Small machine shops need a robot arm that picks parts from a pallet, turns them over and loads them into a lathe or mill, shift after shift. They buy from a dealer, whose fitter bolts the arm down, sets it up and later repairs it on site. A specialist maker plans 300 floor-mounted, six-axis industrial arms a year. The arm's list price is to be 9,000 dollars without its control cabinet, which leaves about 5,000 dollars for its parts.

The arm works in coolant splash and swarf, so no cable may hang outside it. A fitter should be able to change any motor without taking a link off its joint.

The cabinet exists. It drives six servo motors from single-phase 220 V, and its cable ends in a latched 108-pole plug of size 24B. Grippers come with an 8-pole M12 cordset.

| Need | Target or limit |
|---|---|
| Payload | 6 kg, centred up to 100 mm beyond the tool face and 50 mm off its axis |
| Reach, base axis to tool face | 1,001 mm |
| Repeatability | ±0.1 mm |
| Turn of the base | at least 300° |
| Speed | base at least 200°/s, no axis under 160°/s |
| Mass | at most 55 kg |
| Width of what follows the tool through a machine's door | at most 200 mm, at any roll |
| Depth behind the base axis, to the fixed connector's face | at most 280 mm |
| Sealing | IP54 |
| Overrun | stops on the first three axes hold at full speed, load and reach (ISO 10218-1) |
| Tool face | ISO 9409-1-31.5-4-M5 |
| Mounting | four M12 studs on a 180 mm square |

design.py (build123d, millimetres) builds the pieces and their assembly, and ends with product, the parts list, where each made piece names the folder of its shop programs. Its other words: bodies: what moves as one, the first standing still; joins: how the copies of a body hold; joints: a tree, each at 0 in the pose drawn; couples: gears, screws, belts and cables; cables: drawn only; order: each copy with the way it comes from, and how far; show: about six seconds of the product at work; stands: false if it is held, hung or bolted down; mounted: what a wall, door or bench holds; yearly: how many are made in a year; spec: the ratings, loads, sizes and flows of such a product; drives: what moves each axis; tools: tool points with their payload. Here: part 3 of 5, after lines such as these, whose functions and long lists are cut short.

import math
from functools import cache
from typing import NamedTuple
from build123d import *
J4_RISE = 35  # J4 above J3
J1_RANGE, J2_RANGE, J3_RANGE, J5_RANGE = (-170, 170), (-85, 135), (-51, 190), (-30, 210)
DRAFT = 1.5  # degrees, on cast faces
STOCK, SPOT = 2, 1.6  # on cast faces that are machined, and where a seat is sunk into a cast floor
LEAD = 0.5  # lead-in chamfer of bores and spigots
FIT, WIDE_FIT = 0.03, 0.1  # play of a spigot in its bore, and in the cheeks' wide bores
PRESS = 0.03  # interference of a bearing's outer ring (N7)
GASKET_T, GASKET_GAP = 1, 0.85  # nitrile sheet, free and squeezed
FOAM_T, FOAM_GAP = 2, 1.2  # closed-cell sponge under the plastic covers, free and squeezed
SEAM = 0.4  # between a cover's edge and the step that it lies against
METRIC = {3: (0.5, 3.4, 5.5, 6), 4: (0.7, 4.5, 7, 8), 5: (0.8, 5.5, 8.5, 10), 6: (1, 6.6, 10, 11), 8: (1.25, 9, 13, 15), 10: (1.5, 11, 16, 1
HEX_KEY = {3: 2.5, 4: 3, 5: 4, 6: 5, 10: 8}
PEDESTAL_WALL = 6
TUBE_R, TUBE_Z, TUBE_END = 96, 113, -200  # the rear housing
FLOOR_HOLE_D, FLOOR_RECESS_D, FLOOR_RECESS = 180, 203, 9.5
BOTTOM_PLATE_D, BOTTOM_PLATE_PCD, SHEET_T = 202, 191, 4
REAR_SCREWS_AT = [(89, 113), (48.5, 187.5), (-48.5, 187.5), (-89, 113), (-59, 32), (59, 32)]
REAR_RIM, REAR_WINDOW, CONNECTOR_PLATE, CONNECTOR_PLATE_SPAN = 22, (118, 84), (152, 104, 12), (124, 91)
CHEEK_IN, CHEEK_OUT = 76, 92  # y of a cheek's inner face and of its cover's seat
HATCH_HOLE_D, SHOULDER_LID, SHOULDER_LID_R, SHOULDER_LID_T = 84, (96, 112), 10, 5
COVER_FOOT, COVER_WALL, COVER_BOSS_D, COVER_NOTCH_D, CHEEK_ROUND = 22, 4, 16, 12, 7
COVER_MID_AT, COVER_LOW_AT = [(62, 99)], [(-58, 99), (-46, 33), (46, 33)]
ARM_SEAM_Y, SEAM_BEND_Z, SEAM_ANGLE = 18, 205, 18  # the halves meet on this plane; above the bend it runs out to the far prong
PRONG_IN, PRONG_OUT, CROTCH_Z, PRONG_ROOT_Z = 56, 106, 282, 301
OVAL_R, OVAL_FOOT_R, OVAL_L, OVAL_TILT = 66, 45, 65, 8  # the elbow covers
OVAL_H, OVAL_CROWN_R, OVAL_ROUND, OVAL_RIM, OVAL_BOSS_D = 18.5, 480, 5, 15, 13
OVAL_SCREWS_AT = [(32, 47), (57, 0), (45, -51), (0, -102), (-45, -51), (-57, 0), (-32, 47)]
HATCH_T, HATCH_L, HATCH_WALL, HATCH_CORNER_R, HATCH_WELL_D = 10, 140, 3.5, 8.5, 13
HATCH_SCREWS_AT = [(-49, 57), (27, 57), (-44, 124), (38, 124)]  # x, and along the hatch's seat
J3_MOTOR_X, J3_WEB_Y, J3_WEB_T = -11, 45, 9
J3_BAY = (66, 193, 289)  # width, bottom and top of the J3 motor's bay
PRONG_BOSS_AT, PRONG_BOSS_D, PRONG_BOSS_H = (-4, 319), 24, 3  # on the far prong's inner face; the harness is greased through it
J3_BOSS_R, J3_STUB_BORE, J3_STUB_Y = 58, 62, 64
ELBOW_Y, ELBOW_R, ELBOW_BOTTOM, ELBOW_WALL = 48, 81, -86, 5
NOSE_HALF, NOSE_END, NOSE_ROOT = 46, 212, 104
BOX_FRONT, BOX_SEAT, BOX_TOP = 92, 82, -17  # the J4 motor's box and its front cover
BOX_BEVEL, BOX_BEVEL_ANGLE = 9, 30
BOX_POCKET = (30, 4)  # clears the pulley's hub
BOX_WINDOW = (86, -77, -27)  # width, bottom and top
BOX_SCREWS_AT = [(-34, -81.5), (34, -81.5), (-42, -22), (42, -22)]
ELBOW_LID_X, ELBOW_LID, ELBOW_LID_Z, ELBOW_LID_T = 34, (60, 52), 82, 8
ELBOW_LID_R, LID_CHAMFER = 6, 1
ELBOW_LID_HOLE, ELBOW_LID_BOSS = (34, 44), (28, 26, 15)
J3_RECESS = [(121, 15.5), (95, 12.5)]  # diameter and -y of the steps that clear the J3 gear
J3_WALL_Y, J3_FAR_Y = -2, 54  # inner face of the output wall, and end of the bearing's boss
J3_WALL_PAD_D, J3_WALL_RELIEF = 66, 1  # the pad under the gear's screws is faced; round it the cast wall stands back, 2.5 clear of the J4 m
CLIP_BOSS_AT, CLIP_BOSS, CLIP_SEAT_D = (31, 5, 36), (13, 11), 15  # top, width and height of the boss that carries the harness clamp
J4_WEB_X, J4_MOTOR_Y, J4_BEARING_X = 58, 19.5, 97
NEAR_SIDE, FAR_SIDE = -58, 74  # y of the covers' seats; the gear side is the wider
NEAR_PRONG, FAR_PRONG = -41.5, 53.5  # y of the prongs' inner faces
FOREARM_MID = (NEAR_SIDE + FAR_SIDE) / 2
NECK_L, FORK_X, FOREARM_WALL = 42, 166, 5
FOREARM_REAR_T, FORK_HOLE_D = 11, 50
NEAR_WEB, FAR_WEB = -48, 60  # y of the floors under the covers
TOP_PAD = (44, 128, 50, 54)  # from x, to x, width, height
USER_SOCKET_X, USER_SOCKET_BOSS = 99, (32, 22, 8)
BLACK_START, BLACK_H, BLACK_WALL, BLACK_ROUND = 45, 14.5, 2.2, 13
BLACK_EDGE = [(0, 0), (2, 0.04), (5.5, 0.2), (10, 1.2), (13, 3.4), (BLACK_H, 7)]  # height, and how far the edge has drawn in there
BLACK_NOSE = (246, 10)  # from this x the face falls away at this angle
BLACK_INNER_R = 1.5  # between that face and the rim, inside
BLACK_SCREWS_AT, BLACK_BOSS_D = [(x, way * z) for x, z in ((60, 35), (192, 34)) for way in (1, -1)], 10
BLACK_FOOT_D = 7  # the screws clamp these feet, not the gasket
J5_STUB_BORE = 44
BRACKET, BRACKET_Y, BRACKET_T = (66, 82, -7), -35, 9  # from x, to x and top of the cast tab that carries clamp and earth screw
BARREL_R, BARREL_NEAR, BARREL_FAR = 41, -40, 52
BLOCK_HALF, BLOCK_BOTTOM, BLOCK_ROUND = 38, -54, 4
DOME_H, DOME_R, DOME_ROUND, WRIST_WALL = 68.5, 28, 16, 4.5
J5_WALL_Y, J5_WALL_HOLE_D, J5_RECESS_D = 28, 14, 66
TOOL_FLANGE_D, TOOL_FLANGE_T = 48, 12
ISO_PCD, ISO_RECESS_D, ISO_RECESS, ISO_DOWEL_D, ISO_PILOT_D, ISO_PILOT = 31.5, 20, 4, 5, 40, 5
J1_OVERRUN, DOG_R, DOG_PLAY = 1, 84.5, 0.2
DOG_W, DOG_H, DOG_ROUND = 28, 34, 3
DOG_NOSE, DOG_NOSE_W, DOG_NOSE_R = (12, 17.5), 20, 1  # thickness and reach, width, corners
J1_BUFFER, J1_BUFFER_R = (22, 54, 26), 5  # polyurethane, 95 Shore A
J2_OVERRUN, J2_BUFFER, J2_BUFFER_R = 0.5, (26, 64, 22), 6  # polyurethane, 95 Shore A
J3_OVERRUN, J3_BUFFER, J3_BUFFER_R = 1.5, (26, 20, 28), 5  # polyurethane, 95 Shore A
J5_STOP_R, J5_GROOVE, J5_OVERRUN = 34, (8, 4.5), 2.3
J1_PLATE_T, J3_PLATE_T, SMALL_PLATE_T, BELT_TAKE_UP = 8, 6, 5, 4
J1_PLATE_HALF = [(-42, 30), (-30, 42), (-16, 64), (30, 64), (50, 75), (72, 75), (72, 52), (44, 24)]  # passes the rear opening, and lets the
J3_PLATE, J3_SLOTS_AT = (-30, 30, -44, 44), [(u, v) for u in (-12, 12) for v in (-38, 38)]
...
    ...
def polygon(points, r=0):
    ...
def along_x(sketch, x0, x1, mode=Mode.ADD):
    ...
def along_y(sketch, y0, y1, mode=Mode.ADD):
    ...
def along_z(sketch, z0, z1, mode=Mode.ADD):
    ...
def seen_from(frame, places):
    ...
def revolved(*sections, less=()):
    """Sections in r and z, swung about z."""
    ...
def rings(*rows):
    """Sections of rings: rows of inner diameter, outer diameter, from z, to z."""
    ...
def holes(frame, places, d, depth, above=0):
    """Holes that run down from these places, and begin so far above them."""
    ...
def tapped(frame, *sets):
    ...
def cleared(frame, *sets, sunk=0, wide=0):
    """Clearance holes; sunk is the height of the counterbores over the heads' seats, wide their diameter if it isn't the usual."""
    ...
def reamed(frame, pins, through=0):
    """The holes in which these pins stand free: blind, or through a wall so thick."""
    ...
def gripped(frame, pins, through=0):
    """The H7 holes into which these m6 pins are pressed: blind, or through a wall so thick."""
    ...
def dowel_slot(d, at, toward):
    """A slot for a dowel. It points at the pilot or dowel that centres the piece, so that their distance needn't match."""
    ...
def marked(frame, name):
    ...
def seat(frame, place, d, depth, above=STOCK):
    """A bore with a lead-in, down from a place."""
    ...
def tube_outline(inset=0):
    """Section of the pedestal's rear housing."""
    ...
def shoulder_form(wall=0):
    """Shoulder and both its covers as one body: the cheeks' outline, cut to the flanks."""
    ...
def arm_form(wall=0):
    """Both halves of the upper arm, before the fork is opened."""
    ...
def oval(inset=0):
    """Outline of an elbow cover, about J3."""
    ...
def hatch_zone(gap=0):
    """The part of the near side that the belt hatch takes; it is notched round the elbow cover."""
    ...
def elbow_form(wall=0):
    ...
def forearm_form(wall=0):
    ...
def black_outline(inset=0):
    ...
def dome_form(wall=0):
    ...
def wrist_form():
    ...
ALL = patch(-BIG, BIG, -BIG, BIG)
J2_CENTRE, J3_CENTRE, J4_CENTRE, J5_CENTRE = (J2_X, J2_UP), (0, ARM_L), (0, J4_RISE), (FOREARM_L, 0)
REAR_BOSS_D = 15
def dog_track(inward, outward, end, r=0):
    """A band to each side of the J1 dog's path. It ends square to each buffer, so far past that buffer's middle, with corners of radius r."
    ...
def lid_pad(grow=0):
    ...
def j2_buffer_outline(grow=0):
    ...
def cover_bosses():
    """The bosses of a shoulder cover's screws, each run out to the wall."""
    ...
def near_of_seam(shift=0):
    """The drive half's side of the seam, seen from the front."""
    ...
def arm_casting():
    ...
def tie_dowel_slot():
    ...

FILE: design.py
def make_arm_cable_half():
    with BuildPart() as half:
        add(arm_casting())
        along_x(near_of_seam(), -BIG, BIG, SUB)
        seat(ARM, J2_BEARING_AT * OVER, J2_BEARING[1] - PRESS, J2_BEARING[2])
        along_y(discs(J3_STUB.outside[0][0] + 2, J3_CENTRE), J3_STUB_Y, J3_STUB_Y + STOCK + 1, SUB)
        holes(ARM, [PRONG_CLIP_AT, *PRONG_EARTH_SCREW.feet], CLIP_W + 4, 0, STOCK + 1)
        seat(ARM, J3_STUB_AT * OVER, J3_STUB_BORE, J3_STUB_Y - PRONG_IN + 1)
        cleared(ARM, TIE_SCREWS, UPPER_TIE_SCREWS, sunk=20)
        holes(ARM, UPPER_TIE_SCREWS.feet, METRIC[UPPER_TIE_SCREWS.size][1], STOCK)
        holes(ARM, PRONG_SCREW.feet, METRIC[PRONG_SCREW.size][3], 0, PRONG_BOSS_H)
        marked(ARM, "Arm cable half")
        reamed(ARM, LOWER_TIE_DOWEL)
        along_y(tie_dowel_slot(), ARM_SEAM_Y, ARM_SEAM_Y + UPPER_TIE_DOWEL.room, SUB)
        tapped(ARM, J3_STUB_SCREWS, PRONG_CLIP_SCREW, PRONG_EARTH_SCREW, PRONG_SCREW, OVAL_SCREWS[1])
    return half.part


def belt_hatch_form(gap=SEAM):
    with BuildPart() as form:
        add(arm_form().moved(HATCH_SEAT.location.inverse()))
        along_z(hatch_zone(gap), -STOCK, BIG / 10, KEEP)
    return form.part


def hatch_pocket():
    width, bottom, top = J3_BAY
    return patch(J3_MOTOR_X - width / 2, J3_MOTOR_X + width / 2, 8, top - bottom + 8, 8)


def belt_hatch_room():
    with BuildPart() as room:
        add(arm_form(HATCH_WALL).moved(HATCH_SEAT.location.inverse()))
        along_z(hatch_pocket(), -2 * STOCK, BIG / 10, KEEP)
    return room.part


def make_belt_hatch():
    with BuildPart() as hatch:
        add(belt_hatch_form())
        split(bisect_by=level(GASKET_GAP))
        add(belt_hatch_room(), mode=SUB)
        cleared(HATCH_AT, HATCH_SCREWS, sunk=HATCH_T)
        holes(HATCH_AT, UPPER_HATCH_SCREWS.seats, HATCH_WELL_D, 0, HATCH_T)
    return hatch.part


def elbow_cover_form(wall=0):
    with BuildPart() as form:
        extrude(level(-STOCK) * oval(wall), OVAL_H + STOCK + 1, taper=2 * DRAFT)
        with Locations((0, -OVAL_L / 4, OVAL_H - OVAL_CROWN_R)):
            Sphere(OVAL_CROWN_R - wall, rotation=(90, 0, 90), mode=KEEP)
        fillet(form.faces().filter_by(GeomType.SPHERE).edges(), max(OVAL_ROUND - wall, 2))
    return form.part


def elbow_cover_room():
    with BuildPart() as room:
        add(elbow_cover_form(COVER_WALL))
        along_z(discs(OVAL_BOSS_D, *OVAL_SCREWS_AT), -BIG, BIG, SUB)
    return room.part


def make_elbow_cover():
    with BuildPart() as cover:
        add(elbow_cover_form())
        add(elbow_cover_room(), mode=SUB)
        split(bisect_by=Plane.XY)
        cleared(OVAL_SEATS[0] * ON_GASKET, OVAL_SCREWS[0], sunk=OVAL_H)
    return cover.part


def j4_window():
    half = MOTOR_100.frame / 2
    return patch(J4_MOTOR_Y - half - 2, J4_MOTOR_Y + half + 2, J4_MOTOR_Z - half - 3, J4_MOTOR_Z + half + 3, 4)


def box_window():
    width, bottom, top = BOX_WINDOW
    return patch(-width / 2, width / 2, bottom, top, 5)


def clip_boss():
    (x, y, _), (width, _) = CLIP_BOSS_AT, CLIP_BOSS
    with BuildSketch() as sketch:
        add([discs(width, (x, y)), patch(x - width / 2, x + width / 2, J3_OUTPUT_Y, y)])
    return sketch.sketch


def elbow_blank():
    length, width = ELBOW_LID
    pad = patch(ELBOW_LID_X - length / 2 - 1, ELBOW_LID_X + length / 2 + 1, ELBOW_R - 4, ELBOW_LID_Z + STOCK)
    with BuildPart() as blank:
        add(elbow_form())
        extrude(side(J3_FAR_Y + STOCK) * discs(J3_BEARING[1] + 12), 12, dir=-Y, taper=-2 * DRAFT)
        for way in (1, -1):
            extrude(side(0) * pad, width / 2 + 0.5, dir=Y * way, taper=DRAFT)
    return blank.part


def elbow_room():
    (wide, first), (narrow, second) = J3_RECESS
    ring = J4_SEAT_X - 12
    with BuildPart() as room:
        add(elbow_form(ELBOW_WALL))
        along_x(ALL, ring, BIG, SUB)
        # the well that takes the J3 gear, and the far bearing's boss
        along_y(discs(wide + 2 * ELBOW_WALL), -BIG, ELBOW_WALL - first, SUB)
        along_y(discs(narrow + 2 * ELBOW_WALL), -BIG, J3_WALL_Y - J3_WALL_RELIEF, SUB)
        along_y(discs(J3_WALL_PAD_D), -BIG, J3_WALL_Y + SPOT, SUB)
        along_z(clip_boss(), CLIP_BOSS_AT[2] - CLIP_BOSS[1], CLIP_BOSS_AT[2] + SPOT, SUB)
        along_y(discs(J3_BEARING[1] + 12), J3_FAR_Y - J3_BEARING[2] - 2.5, BIG, SUB)
        # the J4 motor's web, the box's front, the input bearing's wall and the lid's seat
        along_x(patch(-BIG, BIG, -BIG, J4_MOTOR_Z + 27), J4_WEB_X - 8, J4_WEB_X + STOCK, SUB)
        along_x(patch(-BIG, BIG, -BIG, J4_RISE - NOSE_HALF), BOX_SEAT - 2, BIG, SUB)
        along_x(discs(9, *BOX_SCREWS_AT), BOX_SEAT - 10, BOX_SEAT, SUB)
        along_x(ALL, J4_BEARING_X - 5, J4_BEARING_X + J4_BEARING[2] + 1, SUB)
        along_z(Pos(ELBOW_LID_X, 0) * centred(*ELBOW_LID), ELBOW_LID_Z - 9, BIG, SUB)
        along_y(discs(wide), -ELBOW_Y - STOCK, -first)
        along_y(discs(narrow), -first - 1, -second)
        along_y(discs(J3_BEARING[1] - 6), 30, J3_FAR_Y + 2 * STOCK)
        along_x(j4_window(), J4_WEB_X - 10, J4_WEB_X + 5)
        along_x(box_window(), J4_WEB_X + STOCK, BOX_FRONT + STOCK)
        along_x(discs(J4_BEARING[1] - 4, J4_CENTRE), J4_BEARING_X - 10, ring - 10)
        along_x(discs(J4_GEAR.tail[0] - 2 * STOCK, J4_CENTRE), ring - 1, NOSE_END)
        along_x(discs(J4_GEAR.flange[0] - 3, J4_CENTRE), J4_SEAT_X + STOCK, NOSE_END + 5 * STOCK)
        along_z(Pos(ELBOW_LID_X, 0) * centred(*ELBOW_LID_HOLE, 6), ELBOW_LID_Z - 12, ELBOW_LID_Z + 2 * STOCK)
    return room.part

def make_elbow_housing():
    with BuildPart() as elbow:
        add(elbow_blank())
        add(elbow_room(), mode=SUB)
        along_z(patch(-BIG, NOSE_END, -BIG, J3_FAR_Y), -BIG, ELBOW_LID_Z, KEEP)
        along_x(patch(-BIG, BIG, -BIG, BOX_TOP), BOX_SEAT, BIG, SUB)
        seat(ELBOW, spot(ELBOW, (0, -J3_RECESS[1][1], 0), -Y), J3_GEAR.output[0] + FIT, J3_RECESS[1][1] + J3_OUTPUT_Y)
        along_y(discs(J3_WALL_PAD_D + 2), J3_WALL_Y, J3_WALL_Y + STOCK, SUB)
        holes(ELBOW, [ELBOW_CLIP_AT], CLIP_SEAT_D, 0, STOCK)
        seat(ELBOW, J3_BEARING_AT * OVER, J3_BEARING[1] - PRESS, J3_BEARING[2])
        along_x(discs(J4_GEAR.flange[0] + 1, J4_CENTRE), J4_SEAT_X, BIG, SUB)
        seat(ELBOW, spot(ELBOW, (J4_SEAT_X, 0, J4_RISE), X), J4_GEAR.tail[0] + FIT, 13)
        seat(ELBOW, J4_BEARING_AT * Pos(0, 0, J4_BEARING[2] + 1), J4_BEARING[1] + FIT, J4_BEARING[2] + 2)
        along_x(box_window(), J4_WEB_X, J4_WEB_X + STOCK + 1, SUB)
        cleared(ELBOW, J3_OUTPUT_SCREWS)
        gripped(ELBOW, J3_DOWEL, 10)
        marked(ELBOW, "Elbow housing")
        tapped(ELBOW, J4_GEAR_SCREWS, J4_PLATE_SCREWS, BOX_SCREWS, ELBOW_LID_SCREWS, ELBOW_EARTH_SCREW, ELBOW_CLIP_SCREW, REEL_SCREWS)
    return elbow.part


def forearm_opening():
    """What is open under each black cover."""
    with BuildSketch() as sketch:
        add(black_outline(FOREARM_WALL + 1.5))
        add(discs(BLACK_BOSS_D, *BLACK_SCREWS_AT), mode=SUB)
    return sketch.sketch


def j5_window():
    half = MOTOR_100.frame / 2
    return patch(J5_MOTOR_X - half - 3, J5_MOTOR_X + half + 3, -half - 1.5, half + 1.5, 4)


def j5_floor():
    """The machined floor on which the J5 motor's plate slides."""
    return patch(J5_MOTOR_X + J5_PLATE[0] - BELT_TAKE_UP, JACK_X + JACK_BLOCK[0], J5_PLATE[2] - 2, J5_PLATE[3] + 2, 6)


def clip_floor():
    x, z = FOREARM_CLIP_XZ
    return patch(x - CLIP_W, x + CLIP_W, -z, z + CLIP_W, 6)


def bracket_face():
    x0, x1, top = BRACKET
    return patch(x0 - 1, x1 + 8, FOREARM_EARTH_XZ[1] - 6, top + 5, 5)


def forearm_blank():
    x0, x1, width, height = TOP_PAD
    with BuildPart() as blank:
        add(forearm_form())
        for way in (1, -1):
            extrude(side(FOREARM_MID) * patch(x0, x1, height - 8, height + STOCK), width / 2 - way * FOREARM_MID, dir=Y * way, taper=DRAFT)
    return blank.part


def forearm_room():
    wall = FORK_X - FOREARM_WALL
    with BuildPart() as room:
        add(forearm_form(FOREARM_WALL))
        along_x(ALL, FOREARM_REAR_T + SPOT, wall, KEEP)
        along_y(patch(J5_MOTOR_X - 46, BIG, -BIG, BIG), FAR_PRONG, BIG, SUB)
        along_z(Pos(USER_SOCKET_X, 0) * centred(*USER_SOCKET_BOSS[:2]), TOP_PAD[3] - USER_SOCKET_BOSS[2], BIG, SUB)
        for y0, y1 in ((-BIG, NEAR_SIDE + 11), (FAR_SIDE - 11, BIG)):
            along_y(discs(BLACK_BOSS_D + 1, *BLACK_SCREWS_AT), y0, y1, SUB)
        along_y(patch(*BRACKET[:2], -BIG, BRACKET[2], 3), BRACKET_Y - SPOT, BRACKET_Y + BRACKET_T, SUB)
        along_y(forearm_opening(), NEAR_SIDE - 2 * STOCK, NEAR_WEB - SPOT)
        along_y(forearm_opening(), FAR_WEB + SPOT, FAR_SIDE + 2 * STOCK)
        along_y(j5_window(), FAR_PRONG - 1, FAR_WEB + 2)
        along_y(patch(FORK_X, BIG, -BIG, BIG), NEAR_PRONG, FAR_PRONG)
        along_x(discs(FORK_HOLE_D - 3), wall - 1, FORK_X + 1)
        along_y(discs(J5_STUB_BORE - 2 * STOCK, J5_CENTRE), NEAR_WEB - 2, 0)
        along_y(discs(J5_GEAR.body - 2 * STOCK, J5_CENTRE), 0, FAR_WEB + 2)
    return room.part


def make_forearm():
    with BuildPart() as forearm:
        add(forearm_blank())
        add(forearm_room(), mode=SUB)
        along_z(patch(0, BIG, NEAR_SIDE, FAR_SIDE), -BIG, TOP_PAD[3], KEEP)
        seat(FOREARM, spot(FOREARM, (0, 0, 0), -X), J4_GEAR.output[0] + FIT, PILOT_DEPTH)
        seat(FOREARM, spot(FOREARM, (PILOT_DEPTH, 0, 0), -X), J4_TUBE_SEAT_D, FOREARM_REAR_T + STOCK - PILOT_DEPTH)
        along_x(discs(FORK_HOLE_D), FOREARM_REAR_T, FORK_X + 1, SUB)
        along_y(discs(J5_GEAR.flange[0] + 0.6, J5_CENTRE), FAR_WEB, BIG, SUB)
        along_y(j5_floor(), FAR_WEB, FAR_WEB + STOCK, SUB)
        seat(FOREARM, spot(WRIST, (0, FAR_WEB, 0), Y), J5_GEAR.body + FIT, FAR_WEB - FAR_PRONG + 1)
        along_y(discs(J5_STUB.outside[0][0] + 2, J5_CENTRE), NEAR_WEB - STOCK, NEAR_WEB, SUB)
        along_y(clip_floor(), NEAR_WEB - STOCK, NEAR_WEB, SUB)
        along_y(bracket_face(), BRACKET_Y - STOCK, BRACKET_Y, SUB)
        holes(FOREARM, J5_STOP_SCREW.feet, METRIC[J5_STOP_SCREW.size][3], 0, STOCK)
        marked(FOREARM, "Forearm")
        seat(FOREARM, J5_STUB_AT * OVER, J5_STUB_BORE, NEAR_PRONG - NEAR_WEB + 1)
        cleared(FOREARM, J4_OUTPUT_SCREWS)
        gripped(FOREARM, J4_DOWEL, 10)
        tapped(FOREARM, J5_GEAR_SCREWS, J5_PLATE_SCREWS, JACK_BLOCK_SCREWS, J5_STUB_SCREWS, *BLACK_SCREWS, USER_THREAD)
        tapped(FOREARM, FOREARM_CLIP_SCREW, TUBE_CLIP_SCREW, FOREARM_EARTH_SCREW, J5_STOP_SCREW)
    return forearm.part


def j5_groove():
    """The way that the stop screw takes over the wrist's near face."""
    back, front = J5_RANGE
    path = [polar(J5_STOP_R, 180 - angle) for angle in (back - J5_OVERRUN, (back + front) / 2, front + J5_OVERRUN)]
    with BuildSketch() as sketch:
        SlotArc(Edge.make_three_point_arc(*path), J5_GROOVE[0])
    return sketch.sketch


def wrist_room():
    floor = BLOCK_BOTTOM + 12
    with BuildPart() as room:
        add(dome_form(WRIST_WALL))
        split(bisect_by=level(floor))
        along_y(discs(J5_RECESS_D + 10), J5_OUTPUT_Y - 4, BIG, SUB)
        along_y(discs(J5_GEAR.output[0]), J5_WALL_Y - SPOT, BIG, SUB)
        along_y(discs(J5_BEARING[1] + 10), -BIG, BARREL_NEAR + J5_BEARING[2] + 3, SUB)
        along_y(discs(2 * BARREL_R), -BIG, BARREL_NEAR + J5_GROOVE[1] + 3.5, SUB)
        along_y(discs(J5_BEARING[1] - 5), BARREL_NEAR - 3 * STOCK, 0)
        along_y(discs(J5_RECESS_D), J5_OUTPUT_Y + 1.8, BARREL_FAR + 3 * STOCK)
        along_y(discs(J5_WALL_HOLE_D), 0, J5_OUTPUT_Y + 3)
        along_z(discs(J6_GEAR.tail[0] - 2 * STOCK), BLOCK_BOTTOM - 3 * STOCK, floor + 1)
    return room.part


def make_wrist_body():
    with BuildPart() as wrist:
        add(wrist_form())
        add(wrist_room(), mode=SUB)
        along_z(patch(-BIG, BIG, BARREL_NEAR, BARREL_FAR), BLOCK_BOTTOM, BIG, KEEP)
        seat(WRIST, J5_GEAR_AT * OVER * Pos(0, 0, 1.8), J5_GEAR.output[0] + FIT, 1.8)
        seat(WRIST, J5_BEARING_AT * OVER, J5_BEARING[1] + FIT, J5_BEARING[2] + 0.5)
        along_y(discs(J5_BEARING[1] - 6), 0, J5_WALL_Y, SUB)
        seat(WRIST, spot(WRIST, (0, 0, BLOCK_BOTTOM), -Z), J6_GEAR.tail[0] + FIT, 15)
        along_y(j5_groove(), BARREL_NEAR, BARREL_NEAR + J5_GROOVE[1], SUB)
        cleared(WRIST, J5_OUTPUT_SCREWS)
        gripped(WRIST, J5_DOWEL, J5_OUTPUT_Y - J5_WALL_Y + STOCK)
        marked(WRIST, "Wrist body")
        tapped(WRIST, J6_GEAR_SCREWS)
    return wrist.part


# ================================================================ turned pieces but for the tool flange
def turned(spec):
    bore = spec.wall(inner=True)[::-1] if spec.inside else [(0, spec.outside[-1][1]), (0, spec.start)]
    return revolved(polygon(spec.wall() + bore), less=[patch(spec.groove[0] / 2, BIG, *spec.groove[1:])] if spec.groove else [])


def scallops(place):
    """Room for the bosses of the shoulder covers: the centres as the flange at this place has them."""
    return [(p.position.X, p.position.Y) for p in seen_from(place, on_side(SHOULDER, COVER_RING_AT, 0, Y))]


def j2_dowel_slot():
    foot = seen_from(J2_FLANGE_AT, J2_DOWEL.feet)[0].position
    return dowel_slot(J2_DOWEL.d, (foot.X, foot.Y), (0, 0))


def make_j2_output_flange():
    with BuildPart() as flange:
        add(turned(J2_FLANGE))
        along_z(discs(J2_FLANGE_RECESS[0]), J2_FLANGE.start, J2_FLANGE.start + J2_FLANGE_RECESS[1], SUB)
        along_z(discs(SCALLOP_D, *scallops(J2_FLANGE_AT)), J2_FLANGE.start, 0, SUB)
        cleared(J2_FLANGE_AT, J2_FLANGE_SCREWS, J2_OUTPUT_SCREWS)
        along_z(j2_dowel_slot(), 0, CHEEK_REACH, SUB)
        reamed(J2_FLANGE_AT, CHEEK_DOWEL, CHEEK_FLANGE_T)
        tapped(J2_FLANGE_AT, ACCESS_THREAD)
    return flange.part


def make_j2_stub():
    with BuildPart() as stub:
        add(turned(J2_STUB))
        along_z(discs(SCALLOP_D, *scallops(J2_STUB_AT)), J2_STUB.start, 0, SUB)
        cleared(J2_STUB_AT, J2_STUB_SCREWS)
    return stub.part


def make_j3_stub():
    with BuildPart() as stub:
        add(turned(J3_STUB))
        cleared(J3_STUB_AT, J3_STUB_SCREWS)
        tapped(J3_STUB_AT, CAGE_SCREWS)
    return stub.part


def make_j5_stub():
    with BuildPart() as stub:
        add(turned(J5_STUB))
        cleared(J5_STUB_AT, J5_STUB_SCREWS)
        holes(J5_STUB_AT, J5_STOP_SCREW.feet, METRIC[J5_STOP_SCREW.size][3], 0, -J5_STUB.start)
    return stub.part


def make_j2_adapter():
    with BuildPart() as adapter:
        add(turned(J2_ADAPTER))
        cleared(J2_ADAPTER_AT, J2_ADAPTER_SCREWS)
        tapped(J2_ADAPTER_AT, J2_MOTOR_SCREWS, GUIDE_SCREWS)
    return adapter.part


def make_j6_adapter():
    with BuildPart() as adapter:
        add(turned(J6_ADAPTER))
        cleared(J6_ADAPTER_AT, J6_ADAPTER_SCREWS)
        tapped(J6_ADAPTER_AT, J6_MOTOR_SCREWS)
    return adapter.part


def groove(belt):
    """A pulley's groove on x: a round bottom, flared flanks and rounded tips."""
    (depth, bottom, tip), rim = TOOTH[belt.pitch].groove, belt.outside / 2
    centre, along, across = Vector(rim - depth + bottom, 0), Vector(polar(1, GROOVE_FLARE)), Vector(polar(1, GROOVE_FLARE + 90))
    root, start = centre + across * bottom, centre + across * (bottom + tip)
    flank = math.sqrt((rim + GROOVE_RUN_OUT - tip) ** 2 - start.dot(across) ** 2) - start.dot(along)
    tip_centre = start + along * flank
    crest = tip_centre + tip_centre.normalized() * tip
    with BuildSketch() as sketch:
        with BuildLine():
            RadiusArc((rim - depth, 0), root, bottom)
            Line(root, root + along * flank)
            RadiusArc(root + along * flank, crest, -tip)
            Polyline(crest, (rim + depth, crest.Y), (rim + depth, 0))
            mirror(about=Plane.XZ)
        make_face()
    return sketch.sketch


def grooves(belt):
    one = groove(belt)
    with BuildSketch() as sketch:
        with PolarLocations(0, belt.teeth):
            add(one)
    return sketch.sketch


def gear_pulley(spec, belt, end, place, screws):
    with BuildPart() as pulley:
        add(turned(spec))
        along_z(grooves(belt), spec.start, end, SUB)
        cleared(place, screws)
    return pulley.part


def make_j1_gear_pulley():
    return gear_pulley(J1_PULLEY, J1_BELT, J1_PULLEY.outside[-1][1], J1_PULLEY_AT, J1_PULLEY_SCREWS)


def make_j3_gear_pulley():
    return gear_pulley(J3_PULLEY, J3_BELT.driven, J3_PULLEY.outside[-1][1], J3_PULLEY_AT, J3_PULLEY_SCREWS)


def make_j4_input_tube():
    return gear_pulley(J4_INPUT, J4_BELT.driven, J4_TEETH_END, J4_INPUT_AT, J4_INPUT_SCREWS)


def make_j1_cable_tube():
    with BuildPart() as tube:
        add(turned(J1_TUBE))
        cleared(J1_TUBE_AT, J1_TUBE_SCREWS)
    return tube.part


def make_j4_cable_tube():
    d, wall, length = J4_TUBE
    return revolved(patch(d / 2 - wall, d / 2, 0, length))


ISO_DOWEL_DEPTH = 6


def make_tool_flange():
    """Its threads, recess, dowel hole and pilot are those of ISO 9409-1-31.5-4-M5; the counterbores of its own screws break the pilot's rim."""
    with BuildPart() as flange:
        add(turned(TOOL_FLANGE))
        seat(Pos(), Pos(0, 0, TOOL_FLANGE.start) * OVER, ISO_RECESS_D, ISO_RECESS)
        along_z(discs(ISO_DOWEL_D, (ISO_PCD / 2, 0)), TOOL_FLANGE.start, TOOL_FLANGE.start + ISO_DOWEL_DEPTH, SUB)
        cleared(TOOL_FLANGE_AT, TOOL_FLANGE_SCREWS, sunk=TOOL_FLANGE_T)
        tapped(TOOL_FLANGE_AT, TOOL_THREADS)
        gripped(TOOL_FLANGE_AT, J6_DOWEL)
        marked(TOOL_FLANGE_AT, "Tool flange")
    return flange.part


# ================================================================ stops
def dog_outline():
    return dog_track(DOG_W / 2, DOG_W / 2, -J1_BUFFER[1] / 2)


def dog_nose():
    return Pos(-DOG_R, 0) * centred(DOG_NOSE_W, DOG_NOSE[0], DOG_NOSE_R)


def make_j1_stop_dog():
    """The body lies in the shoulder's pocket, and the nose stands out below it."""
    with BuildPart() as dog:
        along_z(dog_outline(), 0, DOG_H - DOG_PLAY)
        along_z(dog_nose(), -DOG_NOSE[1], 0)
        underside = dog.faces().filter_by(Plane.XY).sort_by(Axis.Z)[1]
        fillet(underside.inner_wires()[0].edges(), DOG_ROUND)
    return dog.part


def make_j1_buffer():
    with BuildPart() as buffer:
        along_z(centred(*J1_BUFFER[:2], J1_BUFFER_R), 0, J1_BUFFER[2])
    return buffer.part


def make_j2_buffer():
    with BuildPart() as buffer:
        along_z(j2_buffer_outline(), 0, J2_BUFFER[2])
    return buffer.part


def make_j3_buffer():
    length, width, thickness = J3_BUFFER
    with BuildPart() as buffer:
        along_y(patch(-length / 2, length / 2, 0, thickness, J3_BUFFER_R), -width / 2, width / 2)
        along_z(discs(J3_BUFFER_PINS.d), 0, J3_BUFFER_PINS.length - J3_BUFFER_PINS.sunk + 1, SUB)
    return buffer.part


# ================================================================ plates and lids
def motor_plate_outline(outline, screws, place, way):
    """A motor's plate, with slots along the belt for the screws that hold it."""
    with BuildSketch() as sketch:
        add(outline)
        with Locations(*[(p.position.X, p.position.Y) for p in seen_from(place, screws.feet)]):
            SlotCenterToCenter(BELT_TAKE_UP, METRIC[screws.size][1], rotation=way, mode=SUB)
    return sketch.sketch


def j1_plate_outline():
    return motor_plate_outline(polygon(mirrored(J1_PLATE_HALF, Axis.X), PLATE_CORNER_R), J1_PLATE_SCREWS, J1_PLATE_AT, 0)


def j3_plate_outline():
    return motor_plate_outline(patch(*J3_PLATE, PLATE_CORNER_R), J3_PLATE_SCREWS, J3_PLATE_AT, 90)


def j4_plate_outline():
    return motor_plate_outline(patch(*J4_PLATE, PLATE_CORNER_R), J4_PLATE_SCREWS, J4_PLATE_AT, 90)

def j5_plate_outline():
    return motor_plate_outline(patch(*J5_PLATE, PLATE_CORNER_R), J5_PLATE_SCREWS, J5_PLATE_AT, 0)


def motor_plate(outline, thickness, motor, place, *screws):
    with BuildPart() as plate:
        along_z(outline, 0, thickness)
        seat(Pos(), OVER, motor.pilot + FIT, thickness + 1)
        tapped(place, *screws)
    return plate.part


def make_j1_motor_plate():
    return motor_plate(j1_plate_outline(), J1_PLATE_T, MOTOR_750, J1_PLATE_AT, J1_MOTOR_SCREWS, J1_JACK_BLOCK_SCREWS)


def make_j3_motor_plate():
    return motor_plate(j3_plate_outline(), J3_PLATE_T, MOTOR_400, J3_PLATE_AT, J3_MOTOR_SCREWS)


def make_j4_motor_plate():
    return motor_plate(j4_plate_outline(), SMALL_PLATE_T, MOTOR_100, J4_PLATE_AT, J4_MOTOR_SCREWS)


def make_j5_motor_plate():
    return motor_plate(j5_plate_outline(), SMALL_PLATE_T, MOTOR_100, J5_PLATE_AT, J5_MOTOR_SCREWS)


JACK_THREAD = Screws(*JACK_SCREW, 0, [spot(JACK_AT, (JACK_BLOCK[0] / 2, 0, JACK_SCREW_Z), X)], JACK_BLOCK[0])


def make_jack_block():
    with BuildPart() as block:
        Box(*JACK_BLOCK, align=LOW)
        cleared(JACK_AT, JACK_BLOCK_SCREWS)
        tapped(JACK_AT, JACK_THREAD)
    return block.part


def make_elbow_lid():
    with BuildPart() as lid:
        along_z(centred(*ELBOW_LID, ELBOW_LID_R), 0, ELBOW_LID_T)
        chamfer(lid.faces().sort_by(Axis.Z)[-1].edges(), LID_CHAMFER)
        along_z(centred(*ELBOW_LID_BOSS[:2], ELBOW_LID_R), -ELBOW_LID_BOSS[2], 0)
        cleared(ELBOW_LID_AT, ELBOW_LID_SCREWS, sunk=ELBOW_LID_T)
        tapped(ELBOW_LID_AT, EYEBOLT_THREAD)
    return lid.part


BOX_COVER = (-ELBOW_Y, ELBOW_Y, ELBOW_BOTTOM + SEAM, BOX_TOP - SEAM)
BOX_COVER_T = BOX_FRONT - BOX_SEAT - GASKET_T


def make_elbow_front_cover():
    foot, fall = BOX_COVER[2], BOX_BEVEL * math.tan(math.radians(BOX_BEVEL_ANGLE))
    with BuildPart() as cover:
        along_z(patch(*BOX_COVER, 2), 0, BOX_COVER_T)
        along_x(polygon([(foot, BOX_COVER_T - fall), (foot + BOX_BEVEL, BOX_COVER_T), (foot, BOX_COVER_T)]), -BIG, BIG, SUB)
        along_z(discs(BOX_POCKET[0], (J4_MOTOR_Y, J4_MOTOR_Z)), 0, BOX_POCKET[1], SUB)
        cleared(BOX_COVER_AT, BOX_SCREWS, sunk=BOX_COVER_T)
    return cover.part


def make_shoulder_lid():
    with BuildPart() as lid:
        along_z(lid_pad(), 0, SHOULDER_LID_T)
        cleared(SHOULDER_LID_AT, SHOULDER_LID_SCREWS)
    return lid.part


def make_bottom_plate():
    with BuildPart() as plate:
        along_z(discs(BOTTOM_PLATE_D), 0, SHEET_T)
        cleared(BOTTOM_PLATE_AT, BOTTOM_SCREWS)
        tapped(BOTTOM_PLATE_AT, BASE_CLIP_SCREW)
    return plate.part


def connector_plate_outline():
    return centred(*CONNECTOR_PLATE)


def connector_cut_out():
    return Pos(0, CONNECTOR_Z - TUBE_Z) * centred(*CONNECTOR_CUT, 2)


def make_connector_plate():
    """Its cut-out and threads are those of a size 24B bulkhead housing."""
    with BuildPart() as plate:
        along_z(connector_plate_outline(), 0, SHEET_T)
        along_z(connector_cut_out(), 0, SHEET_T, SUB)
        cleared(CONNECTOR_PLATE_AT, CONNECTOR_PLATE_SCREWS)
        tapped(CONNECTOR_PLATE_AT, CONNECTOR_SCREWS, BOARD_SCREWS)
    return plate.part


# ================================================================ gaskets
def gasket(outside, inside, bosses, screws_at, hole, thickness=GASKET_T):
    with BuildPart() as sheet:
        with BuildSketch():
            add(bosses)
            add(outside - inside)
            add(outside, mode=KEEP)
            add(discs(hole, *screws_at), mode=SUB)
        extrude(amount=thickness)
    return sheet.part


def cheek_section(wall, foot):
    """The shoulder's outline on a cover's seat."""
    plane = side(CHEEK_OUT + GASKET_GAP)
    cut = plane.to_local_coords(section(shoulder_form(wall), plane))
    with BuildSketch() as sketch:
        add(cut)
        add(patch(-BIG, BIG, foot, BIG), mode=KEEP)
    return sketch.sketch


def make_shoulder_gasket():
    return gasket(cheek_section(0, COVER_FOOT + SEAM), cheek_section(COVER_WALL, COVER_FOOT + SEAM + COVER_WALL), cover_bosses(),
                  COVER_RING_AT + COVER_MID_AT + COVER_LOW_AT, METRIC[4][1])


def make_elbow_gasket():
    return gasket(oval(SEAM), oval(COVER_WALL + 2), discs(OVAL_BOSS_D, *OVAL_SCREWS_AT), OVAL_SCREWS_AT, METRIC[4][1])


def make_rear_gasket():
    return gasket(tube_outline(SEAM), tube_outline(PEDESTAL_WALL), discs(REAR_BOSS_D, *REAR_SCREWS_AT), REAR_SCREWS_AT, METRIC[5][1])


def plate_gasket(outside, inside, screws_at, size=4):
    """Under a flat lid."""
    return gasket(outside, inside, discs(METRIC[size][3], *screws_at), screws_at, METRIC[size][1])


def make_bottom_gasket():
    return plate_gasket(discs(BOTTOM_PLATE_D), discs(FLOOR_HOLE_D), BOTTOM_HOLES)


def make_connector_gasket():
    return plate_gasket(connector_plate_outline(), centred(*REAR_WINDOW, 8), CONNECTOR_PLATE_HOLES)


def make_shoulder_lid_gasket():
    return plate_gasket(lid_pad(), discs(HATCH_HOLE_D), SHOULDER_LID_HOLES)


def make_hatch_gasket():
    plane = level(GASKET_GAP)
    return plate_gasket(plane.to_local_coords(section(belt_hatch_form(), plane)), hatch_pocket(), HATCH_SCREWS_AT)


def make_elbow_lid_gasket():
    return plate_gasket(centred(*ELBOW_LID, ELBOW_LID_R), centred(*ELBOW_LID_HOLE, 6), ELBOW_LID_HOLES)


def make_front_cover_gasket():
    return plate_gasket(patch(*BOX_COVER, 2), box_window(), BOX_SCREWS_AT, BOX_SCREWS.size)


def make_forearm_gasket():
    return gasket(black_outline(SEAM), black_outline(FOREARM_WALL + 1.5), discs(2 * BLACK_FOOT_D, *BLACK_SCREWS_AT), BLACK_SCREWS_AT, BLACK_FOOT_D + 0.5, FOAM_T)


# ================================================================ plastic pieces and the board
def forearm_cover_form(wall=0):
    x, angle = BLACK_NOSE
    top = BLACK_H - wall
    with BuildPart() as form:
        loft([level(z * top / BLACK_H) * black_outline(inset + wall) for z, inset in BLACK_EDGE])
        along_y(polygon([(x, top), polar(BIG / 10, -angle, (x, top)), (x + BIG / 10, BIG / 10), (x, BIG / 10)]), -BIG, BIG, SUB)
        if wall:
            nose = form.faces().filter_by(GeomType.PLANE).sort_by(Axis.X)[-1]
            fillet(nose.edges().filter_by(GeomType.BSPLINE), BLACK_INNER_R)
    return form.part


def forearm_cover_wells():
    """Room for the screws' heads, with draft."""
    screws = BLACK_SCREWS[0]
    with BuildPart() as wells:
        extrude(level(screws.grip - FOAM_GAP) * discs(METRIC[screws.size][3], *BLACK_SCREWS_AT), BLACK_H, taper=-1)
    return wells.part


def make_forearm_cover():
    with BuildPart() as hollow:
        add(forearm_cover_form(BLACK_WALL))
        extrude(discs(BLACK_BOSS_D - 1, *BLACK_SCREWS_AT), BLACK_H, taper=-1, mode=SUB)
    with BuildPart() as cover:
        add(forearm_cover_form())
        add(hollow.part, mode=SUB)
        add(forearm_cover_wells(), mode=SUB)
        along_z(discs(BLACK_FOOT_D, *BLACK_SCREWS_AT), -FOAM_GAP, 0)
        cleared(BLACK_SEATS[0] * ON_FOAM, BLACK_SCREWS[0])
    return cover.part


def make_j2_cable_guide():
    """It is screwed to the J2 drive and turns with it, so that no cable meets the stub's bore."""
    width, bottom, top, end = GUIDE_SHELF
    with BuildPart() as guide:
        along_y(discs(GUIDE_D), *GUIDE_Y)
        along_y(discs(GUIDE_D - 2 * GUIDE_WALL), *GUIDE_Y, SUB)
        fillet(guide.edges().filter_by(GeomType.CIRCLE), 0.4 * GUIDE_WALL)
        along_y(patch(-width / 2, width / 2, bottom, top, 1), GUIDE_ROOT_Y, end)
        along_y(patch(-width / 4, width / 4, bottom - 2 * BAND_T, top - 1), HARNESS_TIE_Y + BAND_W / 2 + 0.2, end)  # a lip keeps the tie on
        for way in (1, -1):
            for outline, start in ((GUIDE_LEG, J2_MOTOR_Y), (GUIDE_POST, GUIDE_ROOT_Y)):
                along_y(polygon([(way * x, z) for x, z in outline]), start, GUIDE_LEG_Y)
        cleared(ARM, GUIDE_SCREWS, sunk=GUIDE_LEG_Y, wide=9)
        holes(ARM, BRIDGE_SCREWS.feet, BRIDGE_INSERT[0], BRIDGE_INSERT[1] + 2)
    return guide.part


def make_j2_lead_bridge():
    """It spans the guide's posts behind the J2 motor, and comes off to let the motor out."""
    with BuildPart() as bridge:
        for way in (1, -1):
            outline = [(way * x, z) for x, z in BRIDGE]
            along_y(polygon(outline), *BRIDGE_Y)
            along_y(polygon([*outline[:3], (outline[0][0], outline[2][1])]), GUIDE_LEG_Y, BRIDGE_Y[1])
            along_y(Pos(way * (J2_TIE_W + BAND_HEAD[0] + 1) / 2, J2_TIE_Z) * centred(BAND_HEAD[0] + 1, BAND_W + 1), *BRIDGE_Y, SUB)
        cleared(ARM, BRIDGE_SCREWS, sunk=BRIDGE_Y[1] - GUIDE_LEG_Y)
    return bridge.part


def curled_wall(start, *arcs):
    """A wall that begins at this angle about J3, follows arcs of these radii and angles, and ends straight."""
    r, angle = arcs[0]
    point, heading = polar(r, start), polar(1, start + math.copysign(90, angle))
    with BuildSketch() as sketch:
        with BuildLine():
            for r, angle in arcs:
                arc = JernArc(point, heading, r, angle)
                point, heading = arc @ 1, arc % 1
            Line(point, point + heading * COIL_TAIL)
        trace(line_width=COIL_WALL)
        fillet(sketch.edges().sort_by(SortBy.LENGTH)[:2].vertices(), 0.3 * COIL_WALL)
    return sketch.sketch


def sector(start, end):
    return polygon([(0, 0), *[polar(BIG, angle) for angle in (start, (start + end) / 2, end)]])


def tie_slots(place):
    """The ways of a cable tie through a wall: a slot under the band, and a notch over it."""
    edge, reach = COIL_W / 2, COIL_T + COIL_WALL
    with BuildPart() as slots:
        with BuildSketch():
            add([patch(-edge - COIL_SLOT_H, -edge, 0, reach), patch(edge, COIL_W, 0, reach)])
        extrude(amount=(BAND_W + 1) / 2, both=True)
    return seen_from(ELBOW, [place])[0] * slots.part


def make_j3_cable_cage():
    """It holds the outer end of the harness's coil, and keeps the coil off the casting and the stub's screws."""
    under, bore, rim = COIL_FLOOR_Y - COIL_WALL, J3_STUB.outside[0][0] + CAGE_PLAY, CAGE_SEAT_Y - CAGE_SKIRT
    with BuildPart() as cage:
        along_y(discs(bore + 2 * COIL_WALL), rim, under)
        seat(ELBOW, spot(ELBOW, (0, rim, 0), -Y), bore, under - rim)
        along_y(discs(CAGE_PAD_D, *circle_of(CAGE_PCD, len(J3_STUB_SCREWS.feet), 90)), CAGE_SEAT_Y, under)
        along_y(discs(CAGE_D), under, COIL_FLOOR_Y)
        along_y(discs(CAGE_APRON_D, (0, CAGE_APRON_Z)), under, COIL_FLOOR_Y)
        along_y(discs(REEL_D + REEL_PLAY), under, COIL_FLOOR_Y, SUB)
        along_y(curled_wall(COIL_ANGLE - CAGE_ARC, ((CAGE_D - COIL_WALL) / 2, CAGE_ARC)), under, COIL_TOP_Y)
        add(tie_slots(CAGE_TIE_AT), mode=SUB)
        cleared(ELBOW, CAGE_SCREWS, sunk=COIL_FLOOR_Y - CAGE_SEAT_Y)
    return cage.part


def make_j3_cable_reel():
    """It turns with the elbow housing: it holds the inner end of the harness's coil, and leads the cables through the J3 stub."""
    foot, (outside, bore, neck) = J3_WALL_Y + REEL_FOOT[1], REEL_NECK
    drum, tongue = ((REEL_D - COIL_WALL) / 2, -REEL_ARC), (TONGUE_R - (COIL_T + COIL_WALL) / 2, -TONGUE_ARC)
    with BuildPart() as reel:
        along_y(discs(outside), foot, neck)
        along_y(discs(bore), foot, neck, SUB)
        along_y(sector(*REEL_WINDOW), foot, REEL_WINDOW_Y, SUB)
        along_y(discs(REEL_FOOT[0]), J3_WALL_Y, foot)
        along_y(discs(REEL_HOLE_D), J3_WALL_Y, foot, SUB)
        along_y(sector(*REEL_NOTCH), J3_WALL_Y, foot, SUB)
        along_y(curled_wall(COIL_ANGLE + REEL_ARC, drum, tongue), neck, COIL_TOP_Y)
        add(tie_slots(REEL_TIE_AT), mode=SUB)
        cleared(ELBOW, REEL_SCREWS)
    return reel.part


def in_row(sizes, k, gap):
    """Where the middle of cable k lies in a row of these diameters."""
    return sum(sizes[:k]) + sizes[k] / 2 - sum(sizes) / 2 + gap * (k - (len(sizes) - 1) / 2)


def make_harness_comb():
    """It pinches each cable in a groove of its own against the far cheek."""
    length, width, height = COMB
    with BuildPart() as comb:
        along_z(centred(length, width), 0, height)
        fillet(comb.faces().sort_by(Axis.Z)[-1].edges(), 1.5)
        with BuildSketch():
            SlotCenterToCenter(COMB_SPAN, width)
        extrude(amount=COMB_LUG_T)
        with BuildSketch(side(0)):
            for k, d in enumerate(COMB_CABLES):
                with Locations((in_row(COMB_CABLES, k, COMB_TOOTH), -COMB_PINCH)):
                    SlotOverall(2 * d, d, rotation=90)
        extrude(amount=width, both=True, mode=SUB)
        cleared(COMB_AT, COMB_SCREWS)
    return comb.part


CELL_Z = HOLDER[2] + CELL_D / 2


def make_battery_holder():
    """Two cradles for each ER14505 cell, and four posts for the backup board."""
    with BuildSketch() as cradle:
        add(discs(CELL_D + 2 * CRADLE_WALL))
        add(patch(-CELL_D / 4, CELL_D / 4, -CELL_Z, 0))
        add(discs(CELL_D), mode=SUB)
        add(polygon([(-CRADLE_MOUTH / 2, 0), (CRADLE_MOUTH / 2, 0), (CRADLE_MOUTH / 2, 3), (CELL_D / 2 + 2, 6.5), (CELL_D / 2 + 2, CELL_D), (-CELL_D / 2 - 2, CELL_D),
                     (-CELL_D / 2 - 2, 6.5), (-CRADLE_MOUTH / 2, 3)]), mode=SUB)
    with BuildPart() as holder:
        along_z(centred(*HOLDER[:2], 3), 0, HOLDER[2])
        along_z(discs(7, *corners(*BOARD_HOLES, (BOARD_X, 0))), 0, HOLDER_POST)
        for x, y in CELL_AT:
            for way in (1, -1):
                middle, end = x + way * CRADLE_SPAN / 2, x + way * (CELL_L / 2 + 0.3)
                along_x(Pos(y, CELL_Z) * cradle.sketch, middle - CRADLE_W / 2, middle + CRADLE_W / 2)
                along_x(patch(y - 3, y + 3, 0, CELL_Z - 3), end, end + way * 1.6)
        cleared(HOLDER_AT, BOARD_SCREWS)
    return holder.part


def make_backup_board():
    with BuildPart() as board:
        along_z(centred(*BOARD[:2]), 0, BOARD[2])
        cleared(BOARD_AT, BOARD_SCREWS)
    return board.part


# ================================================================ bought units
KEY_DEPTH = {3: (1.8, 1.4), 5: (3, 2.3), 6: (3.5, 2.8)}  # DIN 6885: the keyway in the shaft and in the hub
KEY_SETBACK = 2  # from the shaft's end


def key_place(motor, end):
    """The floor of the keyway in a shaft that ends at z = end; the key lies on the shaft's x side."""
    width, length = motor.key
    return spot(Pos(), (motor.shaft / 2 - KEY_DEPTH[width][0], 0, end - KEY_SETBACK - length / 2), X, Z)


@cache
def make_key(motor):
    width, length = motor.key
    with BuildPart() as key:
        with BuildSketch():
            SlotOverall(length, width)
        extrude(amount=width)
    return key.part


def keyed_bore(motor):
    with BuildSketch() as sketch:
        Circle(motor.shaft / 2 + 0.005)
        add(patch(0, motor.shaft / 2 + KEY_DEPTH[motor.key[0]][1], -motor.key[0] / 2 - 0.01, motor.key[0] / 2 + 0.01))
    return sketch.sketch


def motor_levels(motor):
    """z at which the stator ends, the brake ends, and the encoder's cap steps down for its plugs."""
    step = POWER_PLUG_L + 4 - motor.length
    return step + 6 + 0.18 * motor.length, step + 6, step


def rotor_rings(motor, play=0):
    """Shaft, magnets, brake disc and code disc."""
    stator, brake, step = motor_levels(motor)
    rows = [(motor.shaft, step + 2, 0), (0.55 * motor.frame, stator + 8, -motor.flange_t - 8), (0.65 * motor.frame, brake + 5, brake + 8), (0.6 * motor.frame, step + 2, step + 3)]
    return rings(*[(0, d + 2 * play, z0 - play, z1 + play) for d, z0, z1 in rows])


def motor_case(motor, z0, z1):
    """The square case, with its corners notched for the screws."""
    half, inner = motor.frame / 2, motor.pcd / 2 * math.sqrt(0.5) - METRIC[motor.screw][2] / 2 - 0.5
    with BuildPart() as case:
        with BuildSketch(level(z0)):
            Rectangle(motor.frame, motor.frame)
            with GridLocations(2 * half, 2 * half, 2, 2):
                RectangleRounded(2 * (half - inner), 2 * (half - inner), 3, mode=SUB)
        extrude(amount=z1 - z0)
    return case.part


@cache
def make_stator(motor):
    with BuildPart() as stator:
        add(motor_case(motor, motor_levels(motor)[0], -motor.flange_t))
        along_z(centred(motor.frame, motor.frame, motor.frame / 8), -motor.flange_t, 0)
        along_z(discs(motor.pilot), 0, MOTOR_PILOT_H)
        along_z(discs(METRIC[motor.screw][1], *circle_of(motor.pcd, 4, 45)), -motor.flange_t, 0, SUB)
        add(revolved(*rotor_rings(motor, 0.4)), mode=SUB)
        along_z(discs(motor.shaft + 0.1), 0, MOTOR_PILOT_H, SUB)
    return stator.part


@cache
def make_brake(motor):
    stator, brake, _ = motor_levels(motor)
    with BuildPart() as case:
        add(motor_case(motor, brake, stator))
        add(revolved(*rotor_rings(motor, 0.4)), mode=SUB)
    return case.part


def socket_places(motor):
    """The power and the encoder socket; z points out of them."""
    return [spot(Pos(), (way * (PLUG_W / 2 + 1), motor.frame / 5, POWER_PLUG_L / 2 + 2 - motor.length), Y) for way in (1, -1)]


def plug_nose(length, play=0):
    """The nose of a plug: keyed by a cut corner, with a latch barb on each side."""
    w, l = PLUG_W / 2 - 1.5 + play, length / 2 - 1.5 + play
    with BuildPart() as nose:
        along_z(polygon([(-w, -l), (w, -l), (w, l - 2), (w - 2, l), (-w, l)]), -PLUG_NOSE - play, 0)
        along_y(polygon([(-w, -PLUG_NOSE), (w, -PLUG_NOSE), (w + PLUG_BARB, -2.4 + play), (-w - PLUG_BARB, -2.4 + play)]), -1.5 - play, 1.5 + play)
    return nose.part


@cache
def make_encoder(motor):
    _, brake, step = motor_levels(motor)
    with BuildPart() as cap:
        along_z(discs(0.9 * motor.frame), -motor.length, brake)
        fillet(cap.faces().sort_by(Axis.Z)[0].edges(), 1.5)
        along_z(patch(-BIG, BIG, motor.frame / 5, BIG), -motor.length, step, SUB)
        add(revolved(*rotor_rings(motor, 0.4)), mode=SUB)
        add([place * plug_nose(length, 0.03) for place, length in zip(socket_places(motor), (POWER_PLUG_L, ENCODER_PLUG_L))], mode=SUB)
    return cap.part


@cache
def make_plug(length):
    with BuildPart() as plug:
        along_z(centred(PLUG_W, length, 1.5), 0, PLUG_H)
        add(plug_nose(length))
        along_z(centred(PLUG_W - 5, length - 7), -PLUG_NOSE, 1, SUB)
    return plug.part


SHAFT_THREAD = 12  # depth of the centre thread in a motor's shaft


@cache
def make_rotor(motor):
    with BuildPart() as rotor:
        add(revolved(*rotor_rings(motor), *rings((0, motor.shaft, 0, motor.reach))))
        chamfer(rotor.faces().sort_by(Axis.Z)[-1].edges(), LEAD)
        add(key_place(motor, motor.reach) * make_key(motor), mode=SUB)
        along_z(discs(motor.screw), motor.reach - SHAFT_THREAD, motor.reach, SUB)
    return rotor.part


def gear_levels(gear):
    """The flexspline's diameter, the depth at which its teeth begin, and the middle of the rollers."""
    return round(2.54 * gear.size, 1), gear.cup - round(0.4 * gear.size), (gear.nose + GEAR_SEAL[1] + gear.ring) / 2


GEAR_SEAL = (2.5, 4)  # radial and axial size of the output's oil seal


def rollers(gear, play=0):
    r, z, size = gear.output[0] / 2, -gear_levels(gear)[2], min(gear.size / 8, 3) + play
    return polygon([(r - size, z), (r, z - size), (r + size, z), (r, z + size)])

@cache
def make_gear_housing(gear):
    """Circular spline and outer race, with the crossed rollers."""
    pitch, teeth, _ = gear_levels(gear)
    (flange, front, back), (tail, end, mouth), (pcd, count, size, start), out = gear.flange, gear.tail, gear.bolts, gear.output[0]
    outside = rings((0, gear.body, -front, -gear.nose), (0, flange, -back, -front), (0, tail, -end, -back))
    inside = rings((0, out + 0.4, -gear.ring - 0.3, 0), (0, out + 2 * GEAR_SEAL[0], -gear.nose - GEAR_SEAL[1], 0), (0, pitch + 4, -teeth, 0.3 - gear.ring),
                   (0, pitch + 0.4, -gear.cup - 0.4, -teeth), (0, mouth, -end, -gear.cup))
    with BuildPart() as housing:
        add(revolved(*outside, less=inside))
        add(revolved(rollers(gear)))
        along_z(discs(METRIC[size][1], *circle_of(pcd, count, start)), -back, -front, SUB)
        if gear is J2_GEAR:
            tapped(J2_GEAR_AT, J2_ADAPTER_SCREWS)
        if gear is J6_GEAR:
            tapped(J6_GEAR_AT, J6_ADAPTER_SCREWS)
            cleared(J6_GEAR_AT, J6_GEAR_SCREWS, sunk=J6_SINK)
            marked(J6_GEAR_AT, "J6 gear housing")
    return housing.part


@cache
def make_gear_seal(gear):
    return revolved(*rings((gear.output[0], gear.output[0] + 2 * GEAR_SEAL[0], -gear.nose - GEAR_SEAL[1], -gear.nose)))


def make_gear_output(gear, place, screws, dowel):
    """Output ring and flexspline."""
    pitch, bore = gear_levels(gear)[0], gear.tail[2] if gear.hub else gear.bore
    cup = rings((bore, gear.output[0], -gear.ring, 0), (bore, pitch, -gear.ring - 1, -gear.ring), (pitch - 1.2, pitch, -gear.cup, -gear.ring))
    with BuildPart() as output:
        add(revolved(*cup, less=[rollers(gear, 0.05)]))
        tapped(place, screws)
        if dowel is J2_DOWEL:
            holes(place, dowel.feet, dowel.d, dowel.sunk)
        else:
            reamed(place, dowel)
    return output.part


def wave_cam(gear):
    pitch, teeth, _ = gear_levels(gear)
    return 0, pitch - 1.6, -gear.cup, -teeth


def make_hollow_input(gear, place, screws):
    """Wave generator on its hollow shaft."""
    shaft = rings((0, gear.tail[2] - 0.1, -gear.hub[1], -1), (0, gear.hub[0], -gear.hub[1], -gear.tail[1] - 1), wave_cam(gear))
    with BuildPart() as wave:
        add(revolved(*shaft, less=rings((0, gear.bore, -BIG, BIG))))
        tapped(place, screws._replace(through=0))
    return wave.part


def make_cam_input(gear, motor, adapter_t, web, neck=0):
    """Wave generator whose hub is keyed to the motor's shaft, and drawn against its end by a centre screw; neck is where a seal runs on the hub."""
    tip = motor.reach - adapter_t - gear.tail[1]
    with BuildPart() as wave:
        add(revolved(*rings((0, 1.75 * motor.shaft, -gear.tail[1], tip + web), wave_cam(gear))))
        if neck:
            along_z(discs(neck), tip - motor.reach + MOTOR_PILOT_H + 1, tip)
            chamfer(wave.faces().sort_by(Axis.Z)[0].edges(), LEAD)
        along_z(keyed_bore(motor), -BIG, tip, SUB)
        along_z(discs(METRIC[motor.screw][1]), tip, 0, SUB)
    return wave.part


J5_KEY_AT = J5_GEAR_AT * OVER * key_place(MOTOR_100, J5_SHAFT_END)


def make_j5_wave_generator():
    gear = J5_GEAR
    with BuildPart() as wave:
        add(revolved(*rings((0, gear.tail[2] - 0.1, -gear.tail[1] - 0.5, -gear.ring - 2), (0, MOTOR_100.shaft, -J5_SHAFT_END, -gear.cup), wave_cam(gear))))
        add(seen_from(J5_GEAR_AT, [J5_KEY_AT])[0] * make_key(MOTOR_100), mode=SUB)
    return wave.part


def pulley_hub(belt, motor):
    """Diameter of a stock pulley's hub, z at which it begins and ends, and its set screw."""
    start = belt.width / 2 + (2.5 if belt.pitch == 5 else 1.5)
    return motor.shaft + 12, start, start + (8 if belt.pitch == 5 else 6), 4 if belt.pitch == 5 else 3


def set_screw_place(belt, motor):
    """The top of the set screw, whose tip bears on the shaft."""
    d, start, end, _ = pulley_hub(belt, motor)
    return spot(Pos(), (0, d / 2, (start + end) / 2), Y)


@cache
def make_stock_pulley(belt, motor, flanged=True):
    """z = 0 is the middle of the belt."""
    hub, start, end, screw = pulley_hub(belt, motor)
    face = belt.width / 2 + (1 if belt.pitch == 5 else 0.5)
    with BuildPart() as pulley:
        add(revolved(*rings((0, belt.outside, -start, start), (0, hub, start, end))))
        along_z(grooves(belt), -start, start, SUB)
        if flanged:
            add(revolved(*rings((0, belt.flange, -start, -face))))
            add(revolved(*rings((0, belt.flange, face, start))))
        along_z(keyed_bore(motor), -start, end, SUB)
        holes(Pos(), [set_screw_place(belt, motor)], screw, hub / 2, 1)
    return pulley.part


def make_belt(belt):
    """The motor's pulley turns about the origin, the gear's lies along x."""
    tooth, small, large, length = TOOTH[belt.pitch], belt.r, belt.driven.r, belt.length
    wrap, run = math.pi / 2 - belt.spread, belt.span * math.cos(belt.spread)

    def point(s, out):
        """s along the pitch line, from the far side of the motor's pulley; out beyond it."""
        s = (s + length / 2) % length - length / 2
        first = min(abs(s), small * wrap)
        straight = min(abs(s) - first, run)
        second = abs(s) - first - straight
        normal = 180 + math.degrees(first / small + second / large)
        x, y = polar(large + out, normal, (belt.span, 0)) if second > 1e-9 else polar(straight, normal + 90, polar(small + out, normal))
        return x, y if s >= 0 else -y

    flank = [(-u, depth) for u, depth in tooth.flank[::-1]] + tooth.flank
    teeth = round(length / belt.pitch)
    a, b, c, e = (point(s, tooth.back) for s in (-small * wrap, small * wrap, small * wrap + run, -small * wrap - run))
    with BuildPart() as loop:
        with BuildSketch():
            with BuildLine():
                ThreePointArc(a, point(0, tooth.back), b)
                Line(b, c)
                ThreePointArc(c, point(length / 2, tooth.back), e)
                Line(e, a)
            make_face()
            add(polygon([point(k * length / teeth + u, -tooth.land - depth) for k in range(teeth) for u, depth in flank]), mode=SUB)
        extrude(amount=belt.width / 2, both=True)
    return loop.part


def bearing_ring(size, inner):
    """One ring of a sealed ball bearing; the outer is drawn with the row of balls."""
    bore, outside, width = size
    pitch, ball = (bore + outside) / 2, (outside - bore) / 4
    if inner:
        return revolved(*rings((bore, pitch - 0.6 * ball, 0, width)), less=[discs(ball + 0.05, (pitch / 2, width / 2))])
    return revolved(*rings((pitch + 0.6 * ball, outside, 0, width)), discs(ball, (pitch / 2, width / 2)))


def make_shaft_seal(size):
    """The lip faces the grease at +z."""
    (r0, r1), w = (d / 2 for d in size[:2]), size[2]
    return revolved(polygon([(r0 + 1, 0), (r1, 0), (r1, w), (r1 - 1.2, w), (r1 - 1.2, 1.5), (r0 + 2, 1.5), (r0 + 2, w - 0.5), (r0 + 1, w - 0.5), (r0, w - 1.5), (r0 + 1, 1.5)]))


def make_o_ring(size):
    bore, cord = size
    return revolved(discs(cord, ((bore + cord) / 2, 0)))


@cache
def make_screw(size, length):
    """ISO 4762."""
    pitch, _, head, _ = METRIC[size]
    r, tip = size / 2, 0.6 * pitch
    with BuildPart() as screw:
        add(revolved(polygon([(0, -length), (r - tip, -length), (r, tip - length), (r, 0), (head / 2, 0), (head / 2, 0.9 * size), (head / 2 - size / 10, size), (0, size)])))
        with BuildSketch(level(size)):
            RegularPolygon(HEX_KEY[size] / 2, 6, major_radius=False)
        extrude(amount=-0.55 * size, mode=SUB)
    return screw.part
